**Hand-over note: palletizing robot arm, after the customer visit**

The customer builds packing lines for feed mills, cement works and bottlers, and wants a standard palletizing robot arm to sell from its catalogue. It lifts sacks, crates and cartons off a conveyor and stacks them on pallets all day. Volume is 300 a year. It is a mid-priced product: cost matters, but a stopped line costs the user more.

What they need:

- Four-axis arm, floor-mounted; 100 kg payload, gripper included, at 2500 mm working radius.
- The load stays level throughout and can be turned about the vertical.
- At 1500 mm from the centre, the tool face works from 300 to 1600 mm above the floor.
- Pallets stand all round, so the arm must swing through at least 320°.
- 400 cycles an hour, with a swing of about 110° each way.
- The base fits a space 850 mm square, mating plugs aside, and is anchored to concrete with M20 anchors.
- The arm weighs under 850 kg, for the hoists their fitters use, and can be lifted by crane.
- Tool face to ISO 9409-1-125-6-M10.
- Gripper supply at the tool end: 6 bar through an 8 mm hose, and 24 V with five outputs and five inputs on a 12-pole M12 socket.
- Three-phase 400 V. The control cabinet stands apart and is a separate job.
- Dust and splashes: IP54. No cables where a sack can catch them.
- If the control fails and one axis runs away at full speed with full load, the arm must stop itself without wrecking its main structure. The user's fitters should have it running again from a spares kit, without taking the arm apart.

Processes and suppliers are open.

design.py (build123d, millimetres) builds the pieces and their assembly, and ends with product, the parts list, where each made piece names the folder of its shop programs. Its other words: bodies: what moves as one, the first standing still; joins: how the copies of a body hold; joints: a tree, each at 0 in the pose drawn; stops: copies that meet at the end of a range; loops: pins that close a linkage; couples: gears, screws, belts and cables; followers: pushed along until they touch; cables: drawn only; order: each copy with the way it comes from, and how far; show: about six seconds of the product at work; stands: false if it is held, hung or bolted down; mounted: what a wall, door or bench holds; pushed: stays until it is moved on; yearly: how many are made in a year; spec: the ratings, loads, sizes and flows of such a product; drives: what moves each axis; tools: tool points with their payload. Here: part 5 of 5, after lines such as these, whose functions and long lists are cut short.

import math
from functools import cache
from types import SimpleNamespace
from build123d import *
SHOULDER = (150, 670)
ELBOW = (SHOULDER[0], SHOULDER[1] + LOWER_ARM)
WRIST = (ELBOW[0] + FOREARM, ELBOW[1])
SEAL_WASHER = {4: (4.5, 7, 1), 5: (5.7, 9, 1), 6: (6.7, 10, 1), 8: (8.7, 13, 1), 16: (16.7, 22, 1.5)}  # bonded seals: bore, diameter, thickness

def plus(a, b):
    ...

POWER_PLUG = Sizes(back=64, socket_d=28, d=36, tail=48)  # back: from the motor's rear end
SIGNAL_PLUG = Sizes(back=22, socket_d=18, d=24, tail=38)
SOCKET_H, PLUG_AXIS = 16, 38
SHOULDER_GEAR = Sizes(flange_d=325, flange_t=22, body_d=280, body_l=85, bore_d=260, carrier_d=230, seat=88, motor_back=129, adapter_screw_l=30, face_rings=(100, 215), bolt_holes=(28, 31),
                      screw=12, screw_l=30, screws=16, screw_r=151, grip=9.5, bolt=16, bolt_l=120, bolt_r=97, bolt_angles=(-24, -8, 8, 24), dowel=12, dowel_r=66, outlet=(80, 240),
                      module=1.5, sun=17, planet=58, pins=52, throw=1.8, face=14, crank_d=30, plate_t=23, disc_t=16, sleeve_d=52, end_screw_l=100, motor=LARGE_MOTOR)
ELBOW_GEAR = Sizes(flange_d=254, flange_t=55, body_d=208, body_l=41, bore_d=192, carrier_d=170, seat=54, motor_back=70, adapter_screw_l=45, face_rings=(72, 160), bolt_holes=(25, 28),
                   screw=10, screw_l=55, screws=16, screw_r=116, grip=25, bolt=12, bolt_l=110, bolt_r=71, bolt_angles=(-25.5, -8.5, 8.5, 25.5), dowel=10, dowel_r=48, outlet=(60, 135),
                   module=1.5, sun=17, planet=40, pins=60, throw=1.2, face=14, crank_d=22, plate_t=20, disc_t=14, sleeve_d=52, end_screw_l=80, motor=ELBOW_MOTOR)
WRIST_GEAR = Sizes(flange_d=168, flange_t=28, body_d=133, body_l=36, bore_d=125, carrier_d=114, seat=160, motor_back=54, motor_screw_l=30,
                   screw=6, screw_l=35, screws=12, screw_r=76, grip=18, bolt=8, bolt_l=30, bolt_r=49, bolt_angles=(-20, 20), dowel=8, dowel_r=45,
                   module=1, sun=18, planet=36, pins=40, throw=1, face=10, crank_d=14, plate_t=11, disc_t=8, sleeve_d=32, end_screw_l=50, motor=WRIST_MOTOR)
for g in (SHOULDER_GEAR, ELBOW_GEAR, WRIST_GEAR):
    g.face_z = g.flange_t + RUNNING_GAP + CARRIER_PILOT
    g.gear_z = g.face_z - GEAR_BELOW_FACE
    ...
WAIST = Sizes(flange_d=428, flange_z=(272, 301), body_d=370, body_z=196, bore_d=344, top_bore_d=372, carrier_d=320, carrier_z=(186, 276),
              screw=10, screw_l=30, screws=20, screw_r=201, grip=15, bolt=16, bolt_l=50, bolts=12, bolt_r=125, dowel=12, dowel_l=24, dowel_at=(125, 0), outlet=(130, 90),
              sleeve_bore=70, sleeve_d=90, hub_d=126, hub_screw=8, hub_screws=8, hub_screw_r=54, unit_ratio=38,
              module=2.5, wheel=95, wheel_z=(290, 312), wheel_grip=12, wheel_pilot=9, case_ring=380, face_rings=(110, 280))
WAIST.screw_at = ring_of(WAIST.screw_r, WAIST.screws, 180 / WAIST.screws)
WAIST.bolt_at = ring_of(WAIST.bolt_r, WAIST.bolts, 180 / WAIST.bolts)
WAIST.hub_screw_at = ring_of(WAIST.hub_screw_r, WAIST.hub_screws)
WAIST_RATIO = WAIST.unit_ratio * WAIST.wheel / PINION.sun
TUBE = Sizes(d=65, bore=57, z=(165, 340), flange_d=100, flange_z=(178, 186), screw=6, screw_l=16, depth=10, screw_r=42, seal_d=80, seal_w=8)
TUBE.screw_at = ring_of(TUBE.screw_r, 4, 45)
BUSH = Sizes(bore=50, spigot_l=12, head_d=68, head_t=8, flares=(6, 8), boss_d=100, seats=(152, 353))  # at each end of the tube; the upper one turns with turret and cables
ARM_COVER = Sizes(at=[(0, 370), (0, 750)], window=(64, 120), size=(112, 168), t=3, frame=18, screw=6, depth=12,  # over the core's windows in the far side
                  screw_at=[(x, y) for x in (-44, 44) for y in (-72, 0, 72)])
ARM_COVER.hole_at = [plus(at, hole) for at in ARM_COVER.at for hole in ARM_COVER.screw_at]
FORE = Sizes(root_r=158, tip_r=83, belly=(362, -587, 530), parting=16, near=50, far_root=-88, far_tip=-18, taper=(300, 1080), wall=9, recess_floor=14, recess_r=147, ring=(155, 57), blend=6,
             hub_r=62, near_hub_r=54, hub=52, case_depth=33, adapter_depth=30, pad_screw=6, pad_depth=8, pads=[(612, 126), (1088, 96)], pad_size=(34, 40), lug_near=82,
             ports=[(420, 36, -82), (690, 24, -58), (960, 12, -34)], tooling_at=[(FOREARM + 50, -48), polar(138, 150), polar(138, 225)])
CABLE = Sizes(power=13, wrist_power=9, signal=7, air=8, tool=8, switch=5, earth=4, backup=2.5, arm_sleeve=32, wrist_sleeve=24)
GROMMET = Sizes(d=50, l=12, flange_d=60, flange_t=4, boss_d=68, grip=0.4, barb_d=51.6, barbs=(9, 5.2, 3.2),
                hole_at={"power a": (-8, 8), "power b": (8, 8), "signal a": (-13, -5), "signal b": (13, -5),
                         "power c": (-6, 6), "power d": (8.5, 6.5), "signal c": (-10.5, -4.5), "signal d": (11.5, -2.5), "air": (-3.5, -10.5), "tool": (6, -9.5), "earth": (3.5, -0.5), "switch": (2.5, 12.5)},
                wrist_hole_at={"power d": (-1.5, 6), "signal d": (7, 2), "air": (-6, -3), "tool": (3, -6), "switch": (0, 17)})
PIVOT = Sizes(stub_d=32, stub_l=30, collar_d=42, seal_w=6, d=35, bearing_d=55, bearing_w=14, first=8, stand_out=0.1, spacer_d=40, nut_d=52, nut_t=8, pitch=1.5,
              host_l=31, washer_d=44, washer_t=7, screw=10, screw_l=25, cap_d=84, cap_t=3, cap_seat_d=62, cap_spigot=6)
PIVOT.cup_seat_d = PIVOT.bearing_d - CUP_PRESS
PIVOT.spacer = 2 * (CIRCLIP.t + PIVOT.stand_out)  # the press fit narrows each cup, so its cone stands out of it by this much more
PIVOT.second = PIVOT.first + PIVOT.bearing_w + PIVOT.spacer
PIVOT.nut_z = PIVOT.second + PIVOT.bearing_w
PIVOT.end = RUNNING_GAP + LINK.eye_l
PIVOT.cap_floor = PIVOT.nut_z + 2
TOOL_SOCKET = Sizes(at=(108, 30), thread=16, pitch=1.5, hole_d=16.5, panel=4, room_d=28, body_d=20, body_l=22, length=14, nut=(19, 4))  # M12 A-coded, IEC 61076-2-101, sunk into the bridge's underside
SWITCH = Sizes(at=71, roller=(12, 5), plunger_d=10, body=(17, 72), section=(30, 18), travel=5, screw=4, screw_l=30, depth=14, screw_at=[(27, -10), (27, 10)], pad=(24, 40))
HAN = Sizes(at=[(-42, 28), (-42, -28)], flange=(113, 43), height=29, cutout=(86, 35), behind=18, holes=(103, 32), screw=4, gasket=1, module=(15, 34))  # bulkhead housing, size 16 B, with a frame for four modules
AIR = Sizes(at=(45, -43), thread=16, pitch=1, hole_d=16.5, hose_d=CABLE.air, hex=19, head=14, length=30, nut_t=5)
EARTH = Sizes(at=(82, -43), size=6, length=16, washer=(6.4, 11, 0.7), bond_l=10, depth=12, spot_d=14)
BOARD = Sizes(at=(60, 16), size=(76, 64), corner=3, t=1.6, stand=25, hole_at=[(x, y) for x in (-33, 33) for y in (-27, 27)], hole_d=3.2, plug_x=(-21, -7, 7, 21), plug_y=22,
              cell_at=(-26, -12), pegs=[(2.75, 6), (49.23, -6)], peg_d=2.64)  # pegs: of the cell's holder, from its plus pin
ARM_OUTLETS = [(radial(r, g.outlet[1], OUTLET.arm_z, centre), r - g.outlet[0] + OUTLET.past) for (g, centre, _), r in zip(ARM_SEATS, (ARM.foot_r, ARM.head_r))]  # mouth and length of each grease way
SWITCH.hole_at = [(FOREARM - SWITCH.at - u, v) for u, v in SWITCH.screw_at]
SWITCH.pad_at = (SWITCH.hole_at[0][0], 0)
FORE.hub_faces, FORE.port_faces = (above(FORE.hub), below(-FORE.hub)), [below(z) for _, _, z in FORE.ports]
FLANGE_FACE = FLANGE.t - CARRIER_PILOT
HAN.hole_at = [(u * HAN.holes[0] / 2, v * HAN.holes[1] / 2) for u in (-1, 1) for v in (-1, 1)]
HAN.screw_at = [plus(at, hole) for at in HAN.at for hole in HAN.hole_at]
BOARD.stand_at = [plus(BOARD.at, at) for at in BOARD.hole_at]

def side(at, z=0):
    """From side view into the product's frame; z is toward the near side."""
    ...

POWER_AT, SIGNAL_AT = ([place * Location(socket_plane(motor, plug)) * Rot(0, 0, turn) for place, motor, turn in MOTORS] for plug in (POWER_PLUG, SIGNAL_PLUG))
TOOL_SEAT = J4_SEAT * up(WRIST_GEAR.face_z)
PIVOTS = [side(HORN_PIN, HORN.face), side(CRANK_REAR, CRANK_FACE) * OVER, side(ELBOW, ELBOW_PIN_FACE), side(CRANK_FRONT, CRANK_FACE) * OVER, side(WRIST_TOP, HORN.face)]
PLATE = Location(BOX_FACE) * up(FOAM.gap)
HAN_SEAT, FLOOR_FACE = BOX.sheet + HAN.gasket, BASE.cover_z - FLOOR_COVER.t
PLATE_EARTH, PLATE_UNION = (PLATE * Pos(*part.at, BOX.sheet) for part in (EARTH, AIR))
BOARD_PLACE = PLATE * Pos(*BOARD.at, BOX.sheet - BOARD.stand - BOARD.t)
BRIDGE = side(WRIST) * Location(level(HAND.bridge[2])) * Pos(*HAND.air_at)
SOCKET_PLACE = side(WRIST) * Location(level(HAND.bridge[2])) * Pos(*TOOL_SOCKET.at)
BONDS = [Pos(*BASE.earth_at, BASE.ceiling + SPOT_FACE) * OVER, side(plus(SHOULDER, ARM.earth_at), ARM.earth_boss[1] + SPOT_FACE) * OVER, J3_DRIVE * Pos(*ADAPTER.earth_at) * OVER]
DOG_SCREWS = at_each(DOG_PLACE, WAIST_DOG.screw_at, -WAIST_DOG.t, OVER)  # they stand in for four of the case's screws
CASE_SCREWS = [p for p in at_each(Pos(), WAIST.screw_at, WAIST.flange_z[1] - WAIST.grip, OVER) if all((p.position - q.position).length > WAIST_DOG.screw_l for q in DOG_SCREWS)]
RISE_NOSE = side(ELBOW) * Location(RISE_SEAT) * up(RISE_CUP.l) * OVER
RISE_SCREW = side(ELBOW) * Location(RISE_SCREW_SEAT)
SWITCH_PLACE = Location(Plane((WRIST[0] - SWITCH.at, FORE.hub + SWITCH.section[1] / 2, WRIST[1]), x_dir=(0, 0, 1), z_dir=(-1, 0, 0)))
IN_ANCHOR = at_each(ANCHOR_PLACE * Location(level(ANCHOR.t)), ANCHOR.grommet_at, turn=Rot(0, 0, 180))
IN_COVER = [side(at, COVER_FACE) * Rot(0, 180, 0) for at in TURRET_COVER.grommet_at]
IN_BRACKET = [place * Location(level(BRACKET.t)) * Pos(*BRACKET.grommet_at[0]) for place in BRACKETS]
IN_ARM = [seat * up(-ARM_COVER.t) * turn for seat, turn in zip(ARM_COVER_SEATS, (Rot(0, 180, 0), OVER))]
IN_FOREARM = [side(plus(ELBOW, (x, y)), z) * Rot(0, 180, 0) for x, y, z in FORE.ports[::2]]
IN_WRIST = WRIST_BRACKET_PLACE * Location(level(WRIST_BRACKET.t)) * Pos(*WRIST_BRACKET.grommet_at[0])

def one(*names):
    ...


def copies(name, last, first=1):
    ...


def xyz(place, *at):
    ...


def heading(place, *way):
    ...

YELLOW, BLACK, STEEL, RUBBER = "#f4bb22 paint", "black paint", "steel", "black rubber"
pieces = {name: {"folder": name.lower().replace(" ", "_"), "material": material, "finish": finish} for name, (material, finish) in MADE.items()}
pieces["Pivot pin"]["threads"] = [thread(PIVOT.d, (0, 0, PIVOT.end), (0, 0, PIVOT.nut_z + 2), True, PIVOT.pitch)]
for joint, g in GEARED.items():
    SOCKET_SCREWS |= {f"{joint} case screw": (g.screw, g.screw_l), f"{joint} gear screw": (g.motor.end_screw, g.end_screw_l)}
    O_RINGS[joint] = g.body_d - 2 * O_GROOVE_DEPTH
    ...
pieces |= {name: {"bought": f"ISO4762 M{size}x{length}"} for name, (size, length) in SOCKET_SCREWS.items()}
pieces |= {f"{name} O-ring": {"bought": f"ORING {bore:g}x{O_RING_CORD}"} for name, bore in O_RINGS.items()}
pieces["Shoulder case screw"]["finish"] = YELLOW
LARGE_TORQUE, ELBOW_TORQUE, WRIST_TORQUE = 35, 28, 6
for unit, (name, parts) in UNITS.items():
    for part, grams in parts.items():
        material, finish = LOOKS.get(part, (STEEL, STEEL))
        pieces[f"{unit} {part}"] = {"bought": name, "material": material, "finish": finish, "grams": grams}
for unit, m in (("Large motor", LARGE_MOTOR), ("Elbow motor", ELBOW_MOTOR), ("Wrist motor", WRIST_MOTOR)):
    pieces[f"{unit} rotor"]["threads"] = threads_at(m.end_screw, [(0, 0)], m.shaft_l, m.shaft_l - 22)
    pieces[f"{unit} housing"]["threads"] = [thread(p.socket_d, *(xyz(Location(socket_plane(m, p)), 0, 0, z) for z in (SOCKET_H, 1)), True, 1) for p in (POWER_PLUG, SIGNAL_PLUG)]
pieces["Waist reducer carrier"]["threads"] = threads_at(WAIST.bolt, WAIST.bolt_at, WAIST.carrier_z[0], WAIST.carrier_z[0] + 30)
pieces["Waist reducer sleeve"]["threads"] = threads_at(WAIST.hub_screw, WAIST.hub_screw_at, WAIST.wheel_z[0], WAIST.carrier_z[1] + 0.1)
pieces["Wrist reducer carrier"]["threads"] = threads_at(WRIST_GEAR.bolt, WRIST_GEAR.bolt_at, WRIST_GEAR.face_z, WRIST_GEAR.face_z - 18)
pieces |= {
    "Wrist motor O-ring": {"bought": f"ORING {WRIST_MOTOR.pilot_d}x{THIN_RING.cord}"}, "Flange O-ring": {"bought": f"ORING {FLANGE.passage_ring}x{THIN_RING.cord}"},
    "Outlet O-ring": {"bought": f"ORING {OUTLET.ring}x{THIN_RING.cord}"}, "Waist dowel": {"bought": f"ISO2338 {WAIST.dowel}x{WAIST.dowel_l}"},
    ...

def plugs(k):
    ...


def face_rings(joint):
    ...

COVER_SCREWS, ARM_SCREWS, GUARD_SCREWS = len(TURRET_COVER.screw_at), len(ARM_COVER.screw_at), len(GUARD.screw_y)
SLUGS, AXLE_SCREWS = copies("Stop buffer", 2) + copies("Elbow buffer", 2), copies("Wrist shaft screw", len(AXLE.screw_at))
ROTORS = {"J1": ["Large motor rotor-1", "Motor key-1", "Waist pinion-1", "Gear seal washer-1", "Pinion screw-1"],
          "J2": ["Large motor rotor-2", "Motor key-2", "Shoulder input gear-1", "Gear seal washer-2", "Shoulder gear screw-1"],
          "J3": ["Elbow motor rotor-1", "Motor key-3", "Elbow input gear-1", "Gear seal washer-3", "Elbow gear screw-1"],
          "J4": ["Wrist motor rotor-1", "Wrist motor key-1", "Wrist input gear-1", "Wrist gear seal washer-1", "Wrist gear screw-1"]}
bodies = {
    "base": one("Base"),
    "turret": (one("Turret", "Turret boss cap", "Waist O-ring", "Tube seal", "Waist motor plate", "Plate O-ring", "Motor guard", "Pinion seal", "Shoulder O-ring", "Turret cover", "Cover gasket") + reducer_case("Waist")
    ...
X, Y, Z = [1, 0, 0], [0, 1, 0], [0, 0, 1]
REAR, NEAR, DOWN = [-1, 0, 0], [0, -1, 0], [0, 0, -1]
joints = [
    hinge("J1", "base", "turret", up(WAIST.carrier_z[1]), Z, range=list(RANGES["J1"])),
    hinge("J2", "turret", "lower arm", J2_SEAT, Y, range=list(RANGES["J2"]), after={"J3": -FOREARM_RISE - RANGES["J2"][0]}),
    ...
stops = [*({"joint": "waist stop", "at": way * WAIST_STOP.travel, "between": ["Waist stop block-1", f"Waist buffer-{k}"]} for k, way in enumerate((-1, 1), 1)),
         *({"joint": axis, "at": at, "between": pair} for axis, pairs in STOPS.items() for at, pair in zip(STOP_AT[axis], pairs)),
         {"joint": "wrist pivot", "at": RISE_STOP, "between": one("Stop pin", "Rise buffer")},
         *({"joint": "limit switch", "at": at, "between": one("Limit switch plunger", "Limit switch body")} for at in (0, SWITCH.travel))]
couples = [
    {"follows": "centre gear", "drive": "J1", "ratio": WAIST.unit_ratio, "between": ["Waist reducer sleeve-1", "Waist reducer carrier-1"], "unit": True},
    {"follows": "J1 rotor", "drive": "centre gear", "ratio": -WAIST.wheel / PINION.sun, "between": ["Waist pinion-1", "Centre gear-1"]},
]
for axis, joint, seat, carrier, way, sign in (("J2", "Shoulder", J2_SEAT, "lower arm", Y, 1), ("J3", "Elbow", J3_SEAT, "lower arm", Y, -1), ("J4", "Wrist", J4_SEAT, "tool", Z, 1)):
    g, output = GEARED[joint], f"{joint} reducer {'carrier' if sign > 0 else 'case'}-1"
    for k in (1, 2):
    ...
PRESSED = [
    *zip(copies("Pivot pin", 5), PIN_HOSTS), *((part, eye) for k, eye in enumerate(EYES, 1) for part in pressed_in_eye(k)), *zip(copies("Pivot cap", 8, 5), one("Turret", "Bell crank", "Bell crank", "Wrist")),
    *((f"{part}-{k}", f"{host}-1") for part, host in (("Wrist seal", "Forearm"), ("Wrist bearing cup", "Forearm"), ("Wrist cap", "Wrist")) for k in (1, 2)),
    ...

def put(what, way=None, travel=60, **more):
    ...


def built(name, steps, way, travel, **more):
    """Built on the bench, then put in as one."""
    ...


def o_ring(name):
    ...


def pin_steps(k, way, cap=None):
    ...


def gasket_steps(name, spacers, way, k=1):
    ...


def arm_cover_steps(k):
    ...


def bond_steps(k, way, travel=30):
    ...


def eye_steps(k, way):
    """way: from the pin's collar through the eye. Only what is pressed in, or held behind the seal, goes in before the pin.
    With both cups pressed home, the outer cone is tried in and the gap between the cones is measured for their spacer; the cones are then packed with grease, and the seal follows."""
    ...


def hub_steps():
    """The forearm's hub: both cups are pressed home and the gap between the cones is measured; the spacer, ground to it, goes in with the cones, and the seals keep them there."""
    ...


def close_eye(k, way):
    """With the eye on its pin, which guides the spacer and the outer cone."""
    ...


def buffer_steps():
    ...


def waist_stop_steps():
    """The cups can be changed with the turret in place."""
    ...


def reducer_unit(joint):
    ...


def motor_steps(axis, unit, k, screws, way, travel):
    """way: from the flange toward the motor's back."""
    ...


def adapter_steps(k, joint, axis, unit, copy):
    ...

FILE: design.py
# The base stands on trestles until its floor cover is on. The leads come ready-made and tested, each with its motor's plug at one end and its module of the base's connector (34 x 15) at the other.
# A lead is drawn in, or out for a change, module first from the motor's end, with the covers and the connector plate off; the slit grommets are then closed round it. Here they go in alone
order = [
    put("Base-1"), put(face_rings("Waist") + one("Tube O-ring", "Outlet O-ring"), Z, 120), put("Cable tube-1", Z, 120), put(copies("Tube screw", 4), Z, 180),
    put("Cable bush-1", DOWN, 180), put("Drain plug-1", Y, 40), *waist_stop_steps(),
    *built("turret", [
        put("Turret-1"), put("Tube seal-1", DOWN, 50), put("Cable bush-2", path=[[0, 0, 40], [40, 0, 0], [0, 250, 0]]), put(copies("Grease plug", 2), Z, 30), *pin_steps(1, NEAR, cap=5),
        put("Turret boss cap-1", NEAR, 30),
        *built("waist reducer", [reducer_unit("Waist"), put("Waist dowel-1", DOWN, 20), put("Waist O-ring-1", Z, 20), put("Centre gear-1", Z, 30), put(copies("Centre gear screw", WAIST.hub_screws), Z, 40),
                                 put(one("Centre bearing inner ring", "Centre bearing outer ring"), Z, 20)], DOWN, 40),
        put(copies("Waist case screw", len(CASE_SCREWS)) + one("Waist stop dog"), DOWN, 120), put(copies("Waist stop screw", len(DOG_SCREWS)), DOWN, 120)], Z, 200),
    put(copies("Waist carrier bolt", WAIST.bolts), DOWN, 220),
    *built("J1 plate", [put("Waist motor plate-1"), o_ring("Plate O-ring-1"), put("Pinion seal-1", Z, 30)], Z, 560), put(copies("Motor plate screw", 4), Z, 60),
    *motor_steps("J1", "Large motor", 1, copies("Waist motor screw", 4), Z, 600), put("Motor guard-1", Z, 550), put(copies("Guard screw", GUARD_SCREWS), REAR, 30),
    *built("shoulder reducer", [reducer_unit("Shoulder"), o_ring("Shoulder O-ring-1"), put("Shoulder dowel-1", NEAR, 20)], NEAR, 250), put(copies("Shoulder case screw", SHOULDER_GEAR.screws), NEAR),
    *built("lower arm", [
        put("Lower arm-1"), *pin_steps(3, NEAR), put("Arm boss cap-1", NEAR, 30), put(face_rings("Shoulder") + face_rings("Elbow") + copies("Outlet O-ring", 3, 2), Y, 20),
        *(put(f"Grease plug-{k}", heading(side(SHOULDER) * Location(mouth), 0, 0, 1), 20) for k, (mouth, _) in enumerate(ARM_OUTLETS, 8)),
        *buffer_steps()], NEAR, 150),
    put(copies("Shoulder carrier bolt", 12), Y, 300), *adapter_steps(1, "Shoulder", "J2", "Large motor", 2),
    *built("forearm", [
        put("Forearm-1"), put("Stop pin-1", NEAR, 140), put(copies("Forearm grommet", 2) + ["Blanking plug-1"], Y, 20), *hub_steps(),
        *built("elbow reducer", [reducer_unit("Elbow"), o_ring("Elbow O-ring-1"), put("Elbow dowel-1", NEAR, 20)], NEAR, 80), put(copies("Elbow case screw", ELBOW_GEAR.screws), NEAR, 90)], Y, 60),
    put(copies("Elbow carrier bolt", 12), Y, 240), *adapter_steps(2, "Elbow", "J3", "Elbow motor", 1), *bond_steps(3, Y),
    *built("rear linkage", [
        put("Bell crank-1"), *eye_steps(3, NEAR), *pin_steps(2, Y, cap=6), *pin_steps(4, Y, cap=7),
        put("Rise buffer-1", heading(RISE_NOSE, 0, 0, -1), 20), put("Rise buffer screw-1", heading(RISE_SCREW, 0, 0, 1), 100),
        *built("rear link", [put("Rear link-1"), *eye_steps(1, NEAR), *eye_steps(2, Y)], Y, 80), *close_eye(2, Y)], NEAR, 100), *close_eye(3, NEAR), *close_eye(1, NEAR),
    # The wrist, with its link, goes onto the crank's front pin above the forearm, and is swung down over the forearm's tip
    *built("wrist", [
        put("Wrist-1"), *pin_steps(5, NEAR, cap=8), put("Grease plug-7", Y, 20), put(["Air union-2", "Tool socket-1"], Z, 40), put(["Union nut-2", "Socket nut-1"], DOWN, 30),
        put("Wrist bracket-1", Y, 30), put(copies("Wrist bracket screw", 2), Y, 100), put("Wrist grommet-1", REAR, 20),
        *built("wrist reducer", [reducer_unit("Wrist"), o_ring("Wrist O-ring-1"), put("Flange dowel-1", DOWN, 20)], DOWN, 50), put(copies("Wrist case screw", WRIST_GEAR.screws), DOWN),
        *built("flange", [put("Tool flange-1"), put("Flange O-ring-1", Z, 20), put("Flange plug-1", NEAR, 20)], DOWN, 30), put(copies("Flange screw", 6), DOWN),
        put("Wrist motor O-ring-1", Z, 20), *motor_steps("J4", "Wrist motor", 1, copies("Wrist motor screw", 4), Z, 450),
        *built("upper link", [put("Upper link-1"), *eye_steps(5, NEAR), *eye_steps(4, Y)], NEAR, 80), *close_eye(5, NEAR)], Y, 70, turn={"at": xyz(PIVOTS[3], 0, 0, 0), "axis": Y, "angle": -20}),
    put("Wrist shaft-1", NEAR, 240), put(AXLE_SCREWS, NEAR, 50), put("Wrist sleeve-1", Y, 80), put("Wrist locknut-1", Y, 40), put("Wrist cap-1", NEAR, 20), put("Wrist cap-2", Y, 20), *close_eye(4, Y),
    put(one("Limit switch body", "Limit switch plunger"), REAR, 40), put(copies("Switch screw", 2), Y, 40),
    *bond_steps(2, Y, 150), *arm_cover_steps(1), *arm_cover_steps(2),
    *gasket_steps("Cover", COVER_SCREWS, Y),
    *built("turret cover", [put("Turret cover-1"), put(["Turret grommet-2", "Arm grommet-2"], Y, 20)], Y, 30), put(copies("Turret cover screw", COVER_SCREWS), Y, 30),
    *(put(plugs(k), way, 20) for k, way in ((1, Y), (2, DOWN), (3, X), (4, Y))),
    *built("anchor", [put("Harness anchor-1"), put(one("Turret grommet", "Arm grommet"), REAR, 20)], DOWN, 180), put(copies("Anchor screw", 2), DOWN, 30), *bond_steps(1, DOWN),
    *gasket_steps("Plate", 8, REAR),
    *built("connector plate", [
        put("Connector plate-1"), put(copies("Standoff", 4), REAR, 30), put(copies("Connector gasket", 2), REAR, 20), put(one("Power connector", "Signal connector"), REAR, 40),
        *gasket_steps("Hatch", 2, REAR), put("Battery hatch-1", REAR, 20),
        put(copies("Small seal washer", 10) + one("Earth seal washer", "Union seal washer"), REAR, 40), put(copies("Small screw", 10) + one("Earth screw", "Air union"), REAR, 40),
        put("Union nut-1", X, 40), put("Earth washer-4", X, 30), put("Earth nut-1", X, 30), put("Battery board-1", X, 30), put(copies("Board screw", 4), X, 30)], REAR, 60),
    put(copies("Plate screw", 8), REAR, 30), put("Floor gasket-1", DOWN, 20), put("Floor cover-1", DOWN, 20), put(copies("Floor cover screw", 8), DOWN, 30),
]

# Electrics. The cabinet is left out: it fuses every rail, and its two-channel stop circuit, with the fence's gates, takes the torque off all four drives and drops the brakes.
#   Motor rails, 3 x 400 V from the cabinet's four drives, through the power connector:
#     J1 and J2, 16 A rated and 40 A peak; J3, 12 A and 30 A: power cables 4 x 2.5 mm2 with a brake pair, 13 mm.  J4, 3.5 A and 9 A: 4 x 1 mm2 with a brake pair, 9 mm.
#   Brake rail, 24 V, 1 A a brake, from the cabinet's brake relays, through the power connector and each power cable's pair.
#   Encoder rail, 5 V, 0.15 A each, with the serial data and the winding thermistor, from each drive through the signal connector: four 7 mm cables.
#   Backup rail, 3.6 V, 0.2 mA, from the battery board's fused cell through four leads to the signal connector, and on in the encoder cables.
#   Earth, from the power connector to the earth screw; from there by leads to the base, the lower arm and the forearm; in each power cable to its motor, and so to turret and wrist.
#   Tool rail, 24 V, 1.5 A, fused, with five outputs for the gripper's valves and five inputs for its sensors, from the cabinet's I/O through the signal connector (in J4's module):
#     an 8 mm cable of 12 cores to the socket under the wrist.
#   Limit rail, 24 V, 0.1 A, from the stop circuit through the signal connector (in J3's module): a 5 mm cable of 4 cores to the two contacts of the forearm's limit switch, one in each channel.
#   Tool air, 6 bar: an 8 mm hose from the base to the wrist; its valve belongs to the gripper.
#   What passes the waist is torsion cable for 360 degrees a metre each way; it gets 310, over the 590 mm between the anchor and the turret's cover, and touches only the two flared bushes.
#   At shoulder, elbow and wrist the leads hang as one loop in a braided sleeve between two grommets, 1000, 1050 and 600 mm long; pulled taut at the ends of travel, they would need 670, 600 and 440.


def passing(body, grommet, hole, inward=False, holes=GROMMET.hole_at):
    """A cable's way through a grommet; it comes out on the flange's side, or goes in there."""
    ends = [[body, xyz(grommet, *holes[hole], z), heading(grommet, 0, 0, -1 if inward else 1)] for z in (-GROMMET.l - 1, GROMMET.flange_t + 1)]
    return ends[::-1] if inward else ends


def into_plug(body, place, plug):
    return [body, xyz(place, plug.tail, 0, PLUG_AXIS), heading(place, -1, 0, 0)]


def along(body, *spots, shift=(0, 0, 0)):
    return [[body, list(plus(at, shift)), way] for at, way in spots]


def up_the_waist(start, grommet, hole, slot):
    """From the connector plate, through the anchor, the tube and its bushes, into the turret."""
    (x, y), gripped = slot, passing("base", grommet, hole, inward=True)
    _, (x0, y0, z0), _ = gripped[-1]
    aside, mouth = round(2 / 3 * (y0 - y)), BUSH.seats[0] - BUSH.head_t
    bend = mouth - z0
    return [["base", start, X], *gripped, *along("base", ((x - bend, y + aside, z0), [bend, -aside, 0]), ((x, y, mouth), Z), ((x, y, TUBE.z[0]), Z)), ["turret", [x, y, BUSH.seats[1] + 2], Z]]


def slack_loop(start, spots, end, across=X):
    """Places along a loop between two grommets, each looking along it."""
    points = [start.position, *(Vector(at) for _, at in spots), end.position]
    ways = [(ahead - at).normalized() + (at - behind).normalized() for behind, at, ahead in zip(points, points[1:], points[2:])]
    return [(body, Location(Plane(at, x_dir=way.cross(Vector(across)).cross(way), z_dir=way))) for (body, at), way in zip(spots, ways)]


SHOULDER_LOOP = slack_loop(IN_BRACKET[0], [("turret", (15, 175, 775)), ("lower arm", (-60, 320, 985)), ("lower arm", (-30, 290, 1130)), ("lower arm", (45, 170, 1175)), ("lower arm", (140, -5, 1060))], IN_ARM[0])
ELBOW_LOOP = slack_loop(IN_ARM[1], [("lower arm", (140, -5, 1395)), ("lower arm", (50, 165, 1245)), ("lower arm", (-35, 295, 1285)), ("lower arm", (-70, 320, 1430)), ("forearm", (5, 150, 1640))], IN_BRACKET[1])
WRIST_LOOP = slack_loop(IN_FOREARM[1], [("forearm", (1085, 220, 1700)), ("forearm", (1185, 280, 1650)), ("wrist", (1355, 165, 1665))], IN_WRIST, Z)


def in_loop(loop, hole=None, holes=GROMMET.hole_at):
    return [[body, xyz(place, *holes.get(hole, (0, 0)), 0), heading(place, 0, 0, 1)] for body, place in loop]


def lanes(hole, holes=GROMMET.hole_at):
    """Keeps the cables of a bundle apart: across, and toward the outside of its bends."""
    x, y = holes[hole]
    return -x, y


def out_of_the_turret(hole):
    """To the turret's own two motors."""
    through = passing("turret", IN_COVER[1], hole)
    return [*along("turret", (through[0][1], [1, 0.4, 0.3]), shift=(-45, -62, -8)), *through]


def into_the_arm(hole):
    """From the turret over the shoulder."""
    u, v = lanes(hole)
    return [*passing("turret", IN_COVER[0], hole), *along("turret", ((20, 157, 545), Z), shift=(u, -v, 0)), *passing("turret", IN_BRACKET[0], hole), *in_loop(SHOULDER_LOOP, hole),
            *passing("lower arm", IN_ARM[0], hole, inward=True), *along("lower arm", ((SHOULDER[0], -180, SHOULDER[1] + ARM_COVER.at[0][1] + 70), Z), shift=(u, v, 0))]


def round_the_elbow(hole):
    return [*passing("lower arm", IN_ARM[1], hole), *in_loop(ELBOW_LOOP, hole), *passing("forearm", IN_BRACKET[1], hole)]


def to_the_forearm(hole):
    """It ends over the elbow's motor."""
    u, v = lanes(hole)
    return [*into_the_arm(hole), *along("lower arm", ((SHOULDER[0], -180, SHOULDER[1] + ARM_COVER.at[1][1] - 70), Z), shift=(-u, v, 0)), *round_the_elbow(hole),
            *along("forearm", ((110, 135, ELBOW[1] + 126), X), shift=(0, -u, v))]


def through_the_forearm(hole):
    holes = GROMMET.wrist_hole_at
    u, v = lanes(hole, holes)
    (x0, z0, y0), _, (x1, z1, y1) = ((ELBOW[0] + x, ELBOW[1] + y, -z) for x, y, z in FORE.ports)
    return [*to_the_forearm(hole), *along("forearm", ((x0 - 130, y0 + 65, z0 + 40), X), shift=(0, -u, v)), *passing("forearm", IN_FOREARM[0], hole, inward=True, holes=holes),
            *along("forearm", ((x0 + 70, 0, z0), X), ((x1 - 60, -26, z1), X), shift=(0, u, v)), *passing("forearm", IN_FOREARM[1], hole, holes=holes)]


def to_the_wrist(hole):
    """It ends behind the wrist's grommet; nothing bends from there on."""
    holes = GROMMET.wrist_hole_at
    return [*through_the_forearm(hole), *in_loop(WRIST_LOOP, hole, holes), *passing("wrist", IN_WRIST, hole, inward=True, holes=holes)]


def from_plate(at, depth):
    return xyz(PLATE, *at, -depth)


def on_bond(body, k, way):
    return [body, xyz(BONDS[k], 0, 0, EARTH.washer[2] + EARTH.size), heading(BONDS[k], 0, 0, way)]


POWER_FROM, SIGNAL_FROM = ([from_plate(plus(at, (u, 0)), HAN.behind - HAN_SEAT) for u in (-30, -10, 10, 30)] for at in HAN.at)
# Where the leads lie in the bushes: the three thick ones in the middle, the others round them
POWER_SLOTS, SIGNAL_SLOTS = [(-4, 7), (8, 0), (-4, -7), (14, -13)], [(-3, 19), (12, 15), (-15, -12), (4, -19)]
AIR_SLOT, TOOL_SLOT, EARTH_SLOT, SWITCH_SLOT = (19, 3), (-15, 12), (-19, 0), (-7, -19)
WAYS = [  # body of the motor, the grommet in the anchor and the holes' letter, then the way of its power cable and of its encoder cable
    ("turret", IN_ANCHOR[1], "a", [*out_of_the_turret("power a"), *along("turret", ((113, 200, 436), Y), ((52, 270, 450), REAR), ((-40, 195, 505), NEAR))],
     [*out_of_the_turret("signal a"), *along("turret", ((118, 215, 423), Y), ((52, 290, 450), REAR), ((-50, 200, 550), NEAR))]),
    ("turret", IN_ANCHOR[1], "b", [*out_of_the_turret("power b"), *along("turret", ((97, 138, 436), Y), ((42, 199, 430), REAR), ((-12, 199, 486), Z), ((45, 199, 542), X))],
     [*out_of_the_turret("signal b"), *along("turret", ((92, 178, 423), Y), ((42, 241, 420), REAR), ((-10, 241, 480), Z), ((50, 241, 542), X))]),
    ("forearm", IN_ANCHOR[0], "c", to_the_forearm("power c"), to_the_forearm("signal c")),
    ("wrist", IN_ANCHOR[0], "d", to_the_wrist("power d"), to_the_wrist("signal d")),
]
cables = []
for k, (body, grommet, letter, power, signal) in enumerate(WAYS):
    cell_lead = [["base", xyz(BOARD_PLACE, BOARD.plug_x[k], BOARD.plug_y, 0), X], *along("base", ((-338, 12 - BOARD.at[0] - BOARD.plug_x[k], 112), [0, 0.8, -0.6])),
                 ["base", from_plate(plus(HAN.at[1], (36 - 4 * k, 11)), HAN.behind - HAN_SEAT), REAR]]
    cables += [{"d": CABLE.wrist_power if body == "wrist" else CABLE.power, "finish": RUBBER,
                "through": [*up_the_waist(POWER_FROM[k], grommet, f"power {letter}", POWER_SLOTS[k]), *power, into_plug(body, POWER_AT[k], POWER_PLUG)]},
               {"d": CABLE.signal, "finish": RUBBER, "through": [*up_the_waist(SIGNAL_FROM[k], grommet, f"signal {letter}", SIGNAL_SLOTS[k]), *signal, into_plug(body, SIGNAL_AT[k], SIGNAL_PLUG)]},
               {"d": CABLE.backup, "finish": "red plastic", "through": cell_lead}]
hose = [*up_the_waist(xyz(PLATE_UNION, 0, 0, SEAL_WASHER[AIR.thread][2] - AIR.length), IN_ANCHOR[0], "air", AIR_SLOT), *to_the_wrist("air"),
        *along("wrist", ((WRIST[0] + 122, 100, WRIST[1] - 50), NEAR)), ["wrist", xyz(BRIDGE, 0, 0, AIR.head), DOWN]]
tool_lead = [*up_the_waist(from_plate(plus(HAN.at[1], (20, -11)), HAN.behind - HAN_SEAT), IN_ANCHOR[0], "tool", TOOL_SLOT), *to_the_wrist("tool"),
             *along("wrist", ((WRIST[0] + 116, 95, WRIST[1] - 34), NEAR), ((WRIST[0] + TOOL_SOCKET.at[0], TOOL_SOCKET.at[1], WRIST[1] - 90), DOWN)), ["wrist", xyz(SOCKET_PLACE, 0, 0, TOOL_SOCKET.body_l), DOWN]]
switch_lead = [*up_the_waist(from_plate(plus(HAN.at[1], (4, -11)), HAN.behind - HAN_SEAT), IN_ANCHOR[0], "switch", SWITCH_SLOT), *through_the_forearm("switch"),
               *along("forearm", (xyz(IN_FOREARM[1], -30, GROMMET.wrist_hole_at["switch"][1], 32), X)), ["forearm", xyz(SWITCH_PLACE, 0, 0, SWITCH.body[1]), X]]
sleeves = [[["turret", xyz(IN_BRACKET[0], 0, 0, GROMMET.flange_t), Z], *in_loop(SHOULDER_LOOP), ["lower arm", xyz(IN_ARM[0], 0, 0, GROMMET.flange_t), NEAR]],
           [["lower arm", xyz(IN_ARM[1], 0, 0, GROMMET.flange_t), Y], *in_loop(ELBOW_LOOP), ["forearm", xyz(IN_BRACKET[1], 0, 0, -GROMMET.l), Z]],
           [["forearm", xyz(IN_FOREARM[1], 0, 0, GROMMET.flange_t), Y], *in_loop(WRIST_LOOP), ["wrist", xyz(IN_WRIST, 0, 0, GROMMET.flange_t), X]]]
EARTH_TIP = xyz(PLATE_EARTH, 0, 0, SEAL_WASHER[EARTH.size][2] - EARTH.length)
earth_leads = [[["base", from_plate(plus(HAN.at[0], (38, -11)), HAN.behind - HAN_SEAT), X], *along("base", ((-325, -40, 75), [0, -0.8, -0.6])), ["base", EARTH_TIP, REAR]],
               [["base", EARTH_TIP, X], on_bond("base", 0, -1)],
               [*up_the_waist(EARTH_TIP, IN_ANCHOR[0], "earth", EARTH_SLOT), *into_the_arm("earth"), *along("lower arm", ((SHOULDER[0], -183, 1340), Z)), on_bond("lower arm", 1, -1)],
               [on_bond("lower arm", 1, 1), *round_the_elbow("earth"), *along("forearm", ((28, 100, ELBOW[1] + 48), NEAR)), on_bond("forearm", 2, -1)]]
cables += [{"d": CABLE.air, "finish": "black plastic", "through": hose}, {"d": CABLE.tool, "finish": RUBBER, "through": tool_lead}, {"d": CABLE.switch, "finish": RUBBER, "through": switch_lead},
           *({"d": CABLE.earth, "finish": "green plastic", "through": lead} for lead in earth_leads),
           *({"d": d, "finish": "black plastic", "through": sleeve} for d, sleeve in zip((CABLE.arm_sleeve, CABLE.arm_sleeve, CABLE.wrist_sleeve), sleeves))]

EFFICIENCY, MOTOR_RPM, OVERLOAD = 0.8, 3000, 2.5


def drive(axis, stator, ratio, motor_torque, reducer_rated):
    """The lesser of what the motor gives and the reducer bears; both take the same overload while speeding up."""
    rated = min(motor_torque * ratio * EFFICIENCY, reducer_rated)
    return {"joint": axis, "by": [stator, ROTORS[axis][0]], "rated": round(rated), "peak": round(OVERLOAD * rated), "speed": round(6 * MOTOR_RPM / ratio), "brake": True}

product = {
    "name": "Four-axis palletizing robot, 100 kg, 2500 mm",
    "yearly": 300,
    "pieces": pieces,
    "bodies": bodies,
    "joins": [*([*pair, "press"] for pair in PRESSED), ["Hub O-ring-1", "Bell crank-1", "snap"]],
    "joints": joints,
    "stops": stops,
    "followers": [{"joint": "waist stop", "between": one("Waist stop block", "Waist stop dog"), "pushed": True},
                  {"joint": "limit switch", "between": one("Limit switch plunger", "Wrist"), "toward": -1}],
    "loops": [{"between": ["rear link", "crank"], "at": xyz(PIVOTS[1], 0, 0, PIVOT.second), "axis": Y}, {"between": ["upper link", "wrist"], "at": xyz(PIVOTS[4], 0, 0, PIVOT.second), "axis": Y}],
    "couples": couples,
    "drives": [drive("J1", "Large motor stator-1", WAIST_RATIO, LARGE_TORQUE, 3140), drive("J2", "Large motor stator-2", SHOULDER_GEAR.ratio, LARGE_TORQUE, 4900),
               drive("J3", "Elbow motor stator-1", ELBOW_GEAR.ratio, ELBOW_TORQUE, 2450), drive("J4", "Wrist motor stator-1", WRIST_GEAR.ratio, WRIST_TORQUE, 410)],
    "tools": [{"on": "Tool flange-1", "at": xyz(TOOL_SEAT, 0, 0, FLANGE_FACE), "payload_kg": 100}],
    "cables": cables,
    "order": order,
    "show": [{"move": {"J1": -40, "J2": 35, "J3": 10}, "seconds": 1.2}, {"move": {"J2": 0, "J3": 10}, "seconds": 0.8}, {"move": {"J1": 70, "J4": 180}, "seconds": 1.3},
             {"move": {"J2": 70, "J3": -35}, "seconds": 1.2}, {"move": {"J2": 10, "J3": 5}, "seconds": 0.9}, {"move": {"J1": 0, "J2": 0, "J3": 0, "J4": 0}, "seconds": 1.1}],
    "stands": False,
    "mounted": ["Base-1"],
    "spec": {"grams": 769000, "volts": 400, "ip": 54, "mates": [["Tool flange-1", "PCD 125"]]},
}
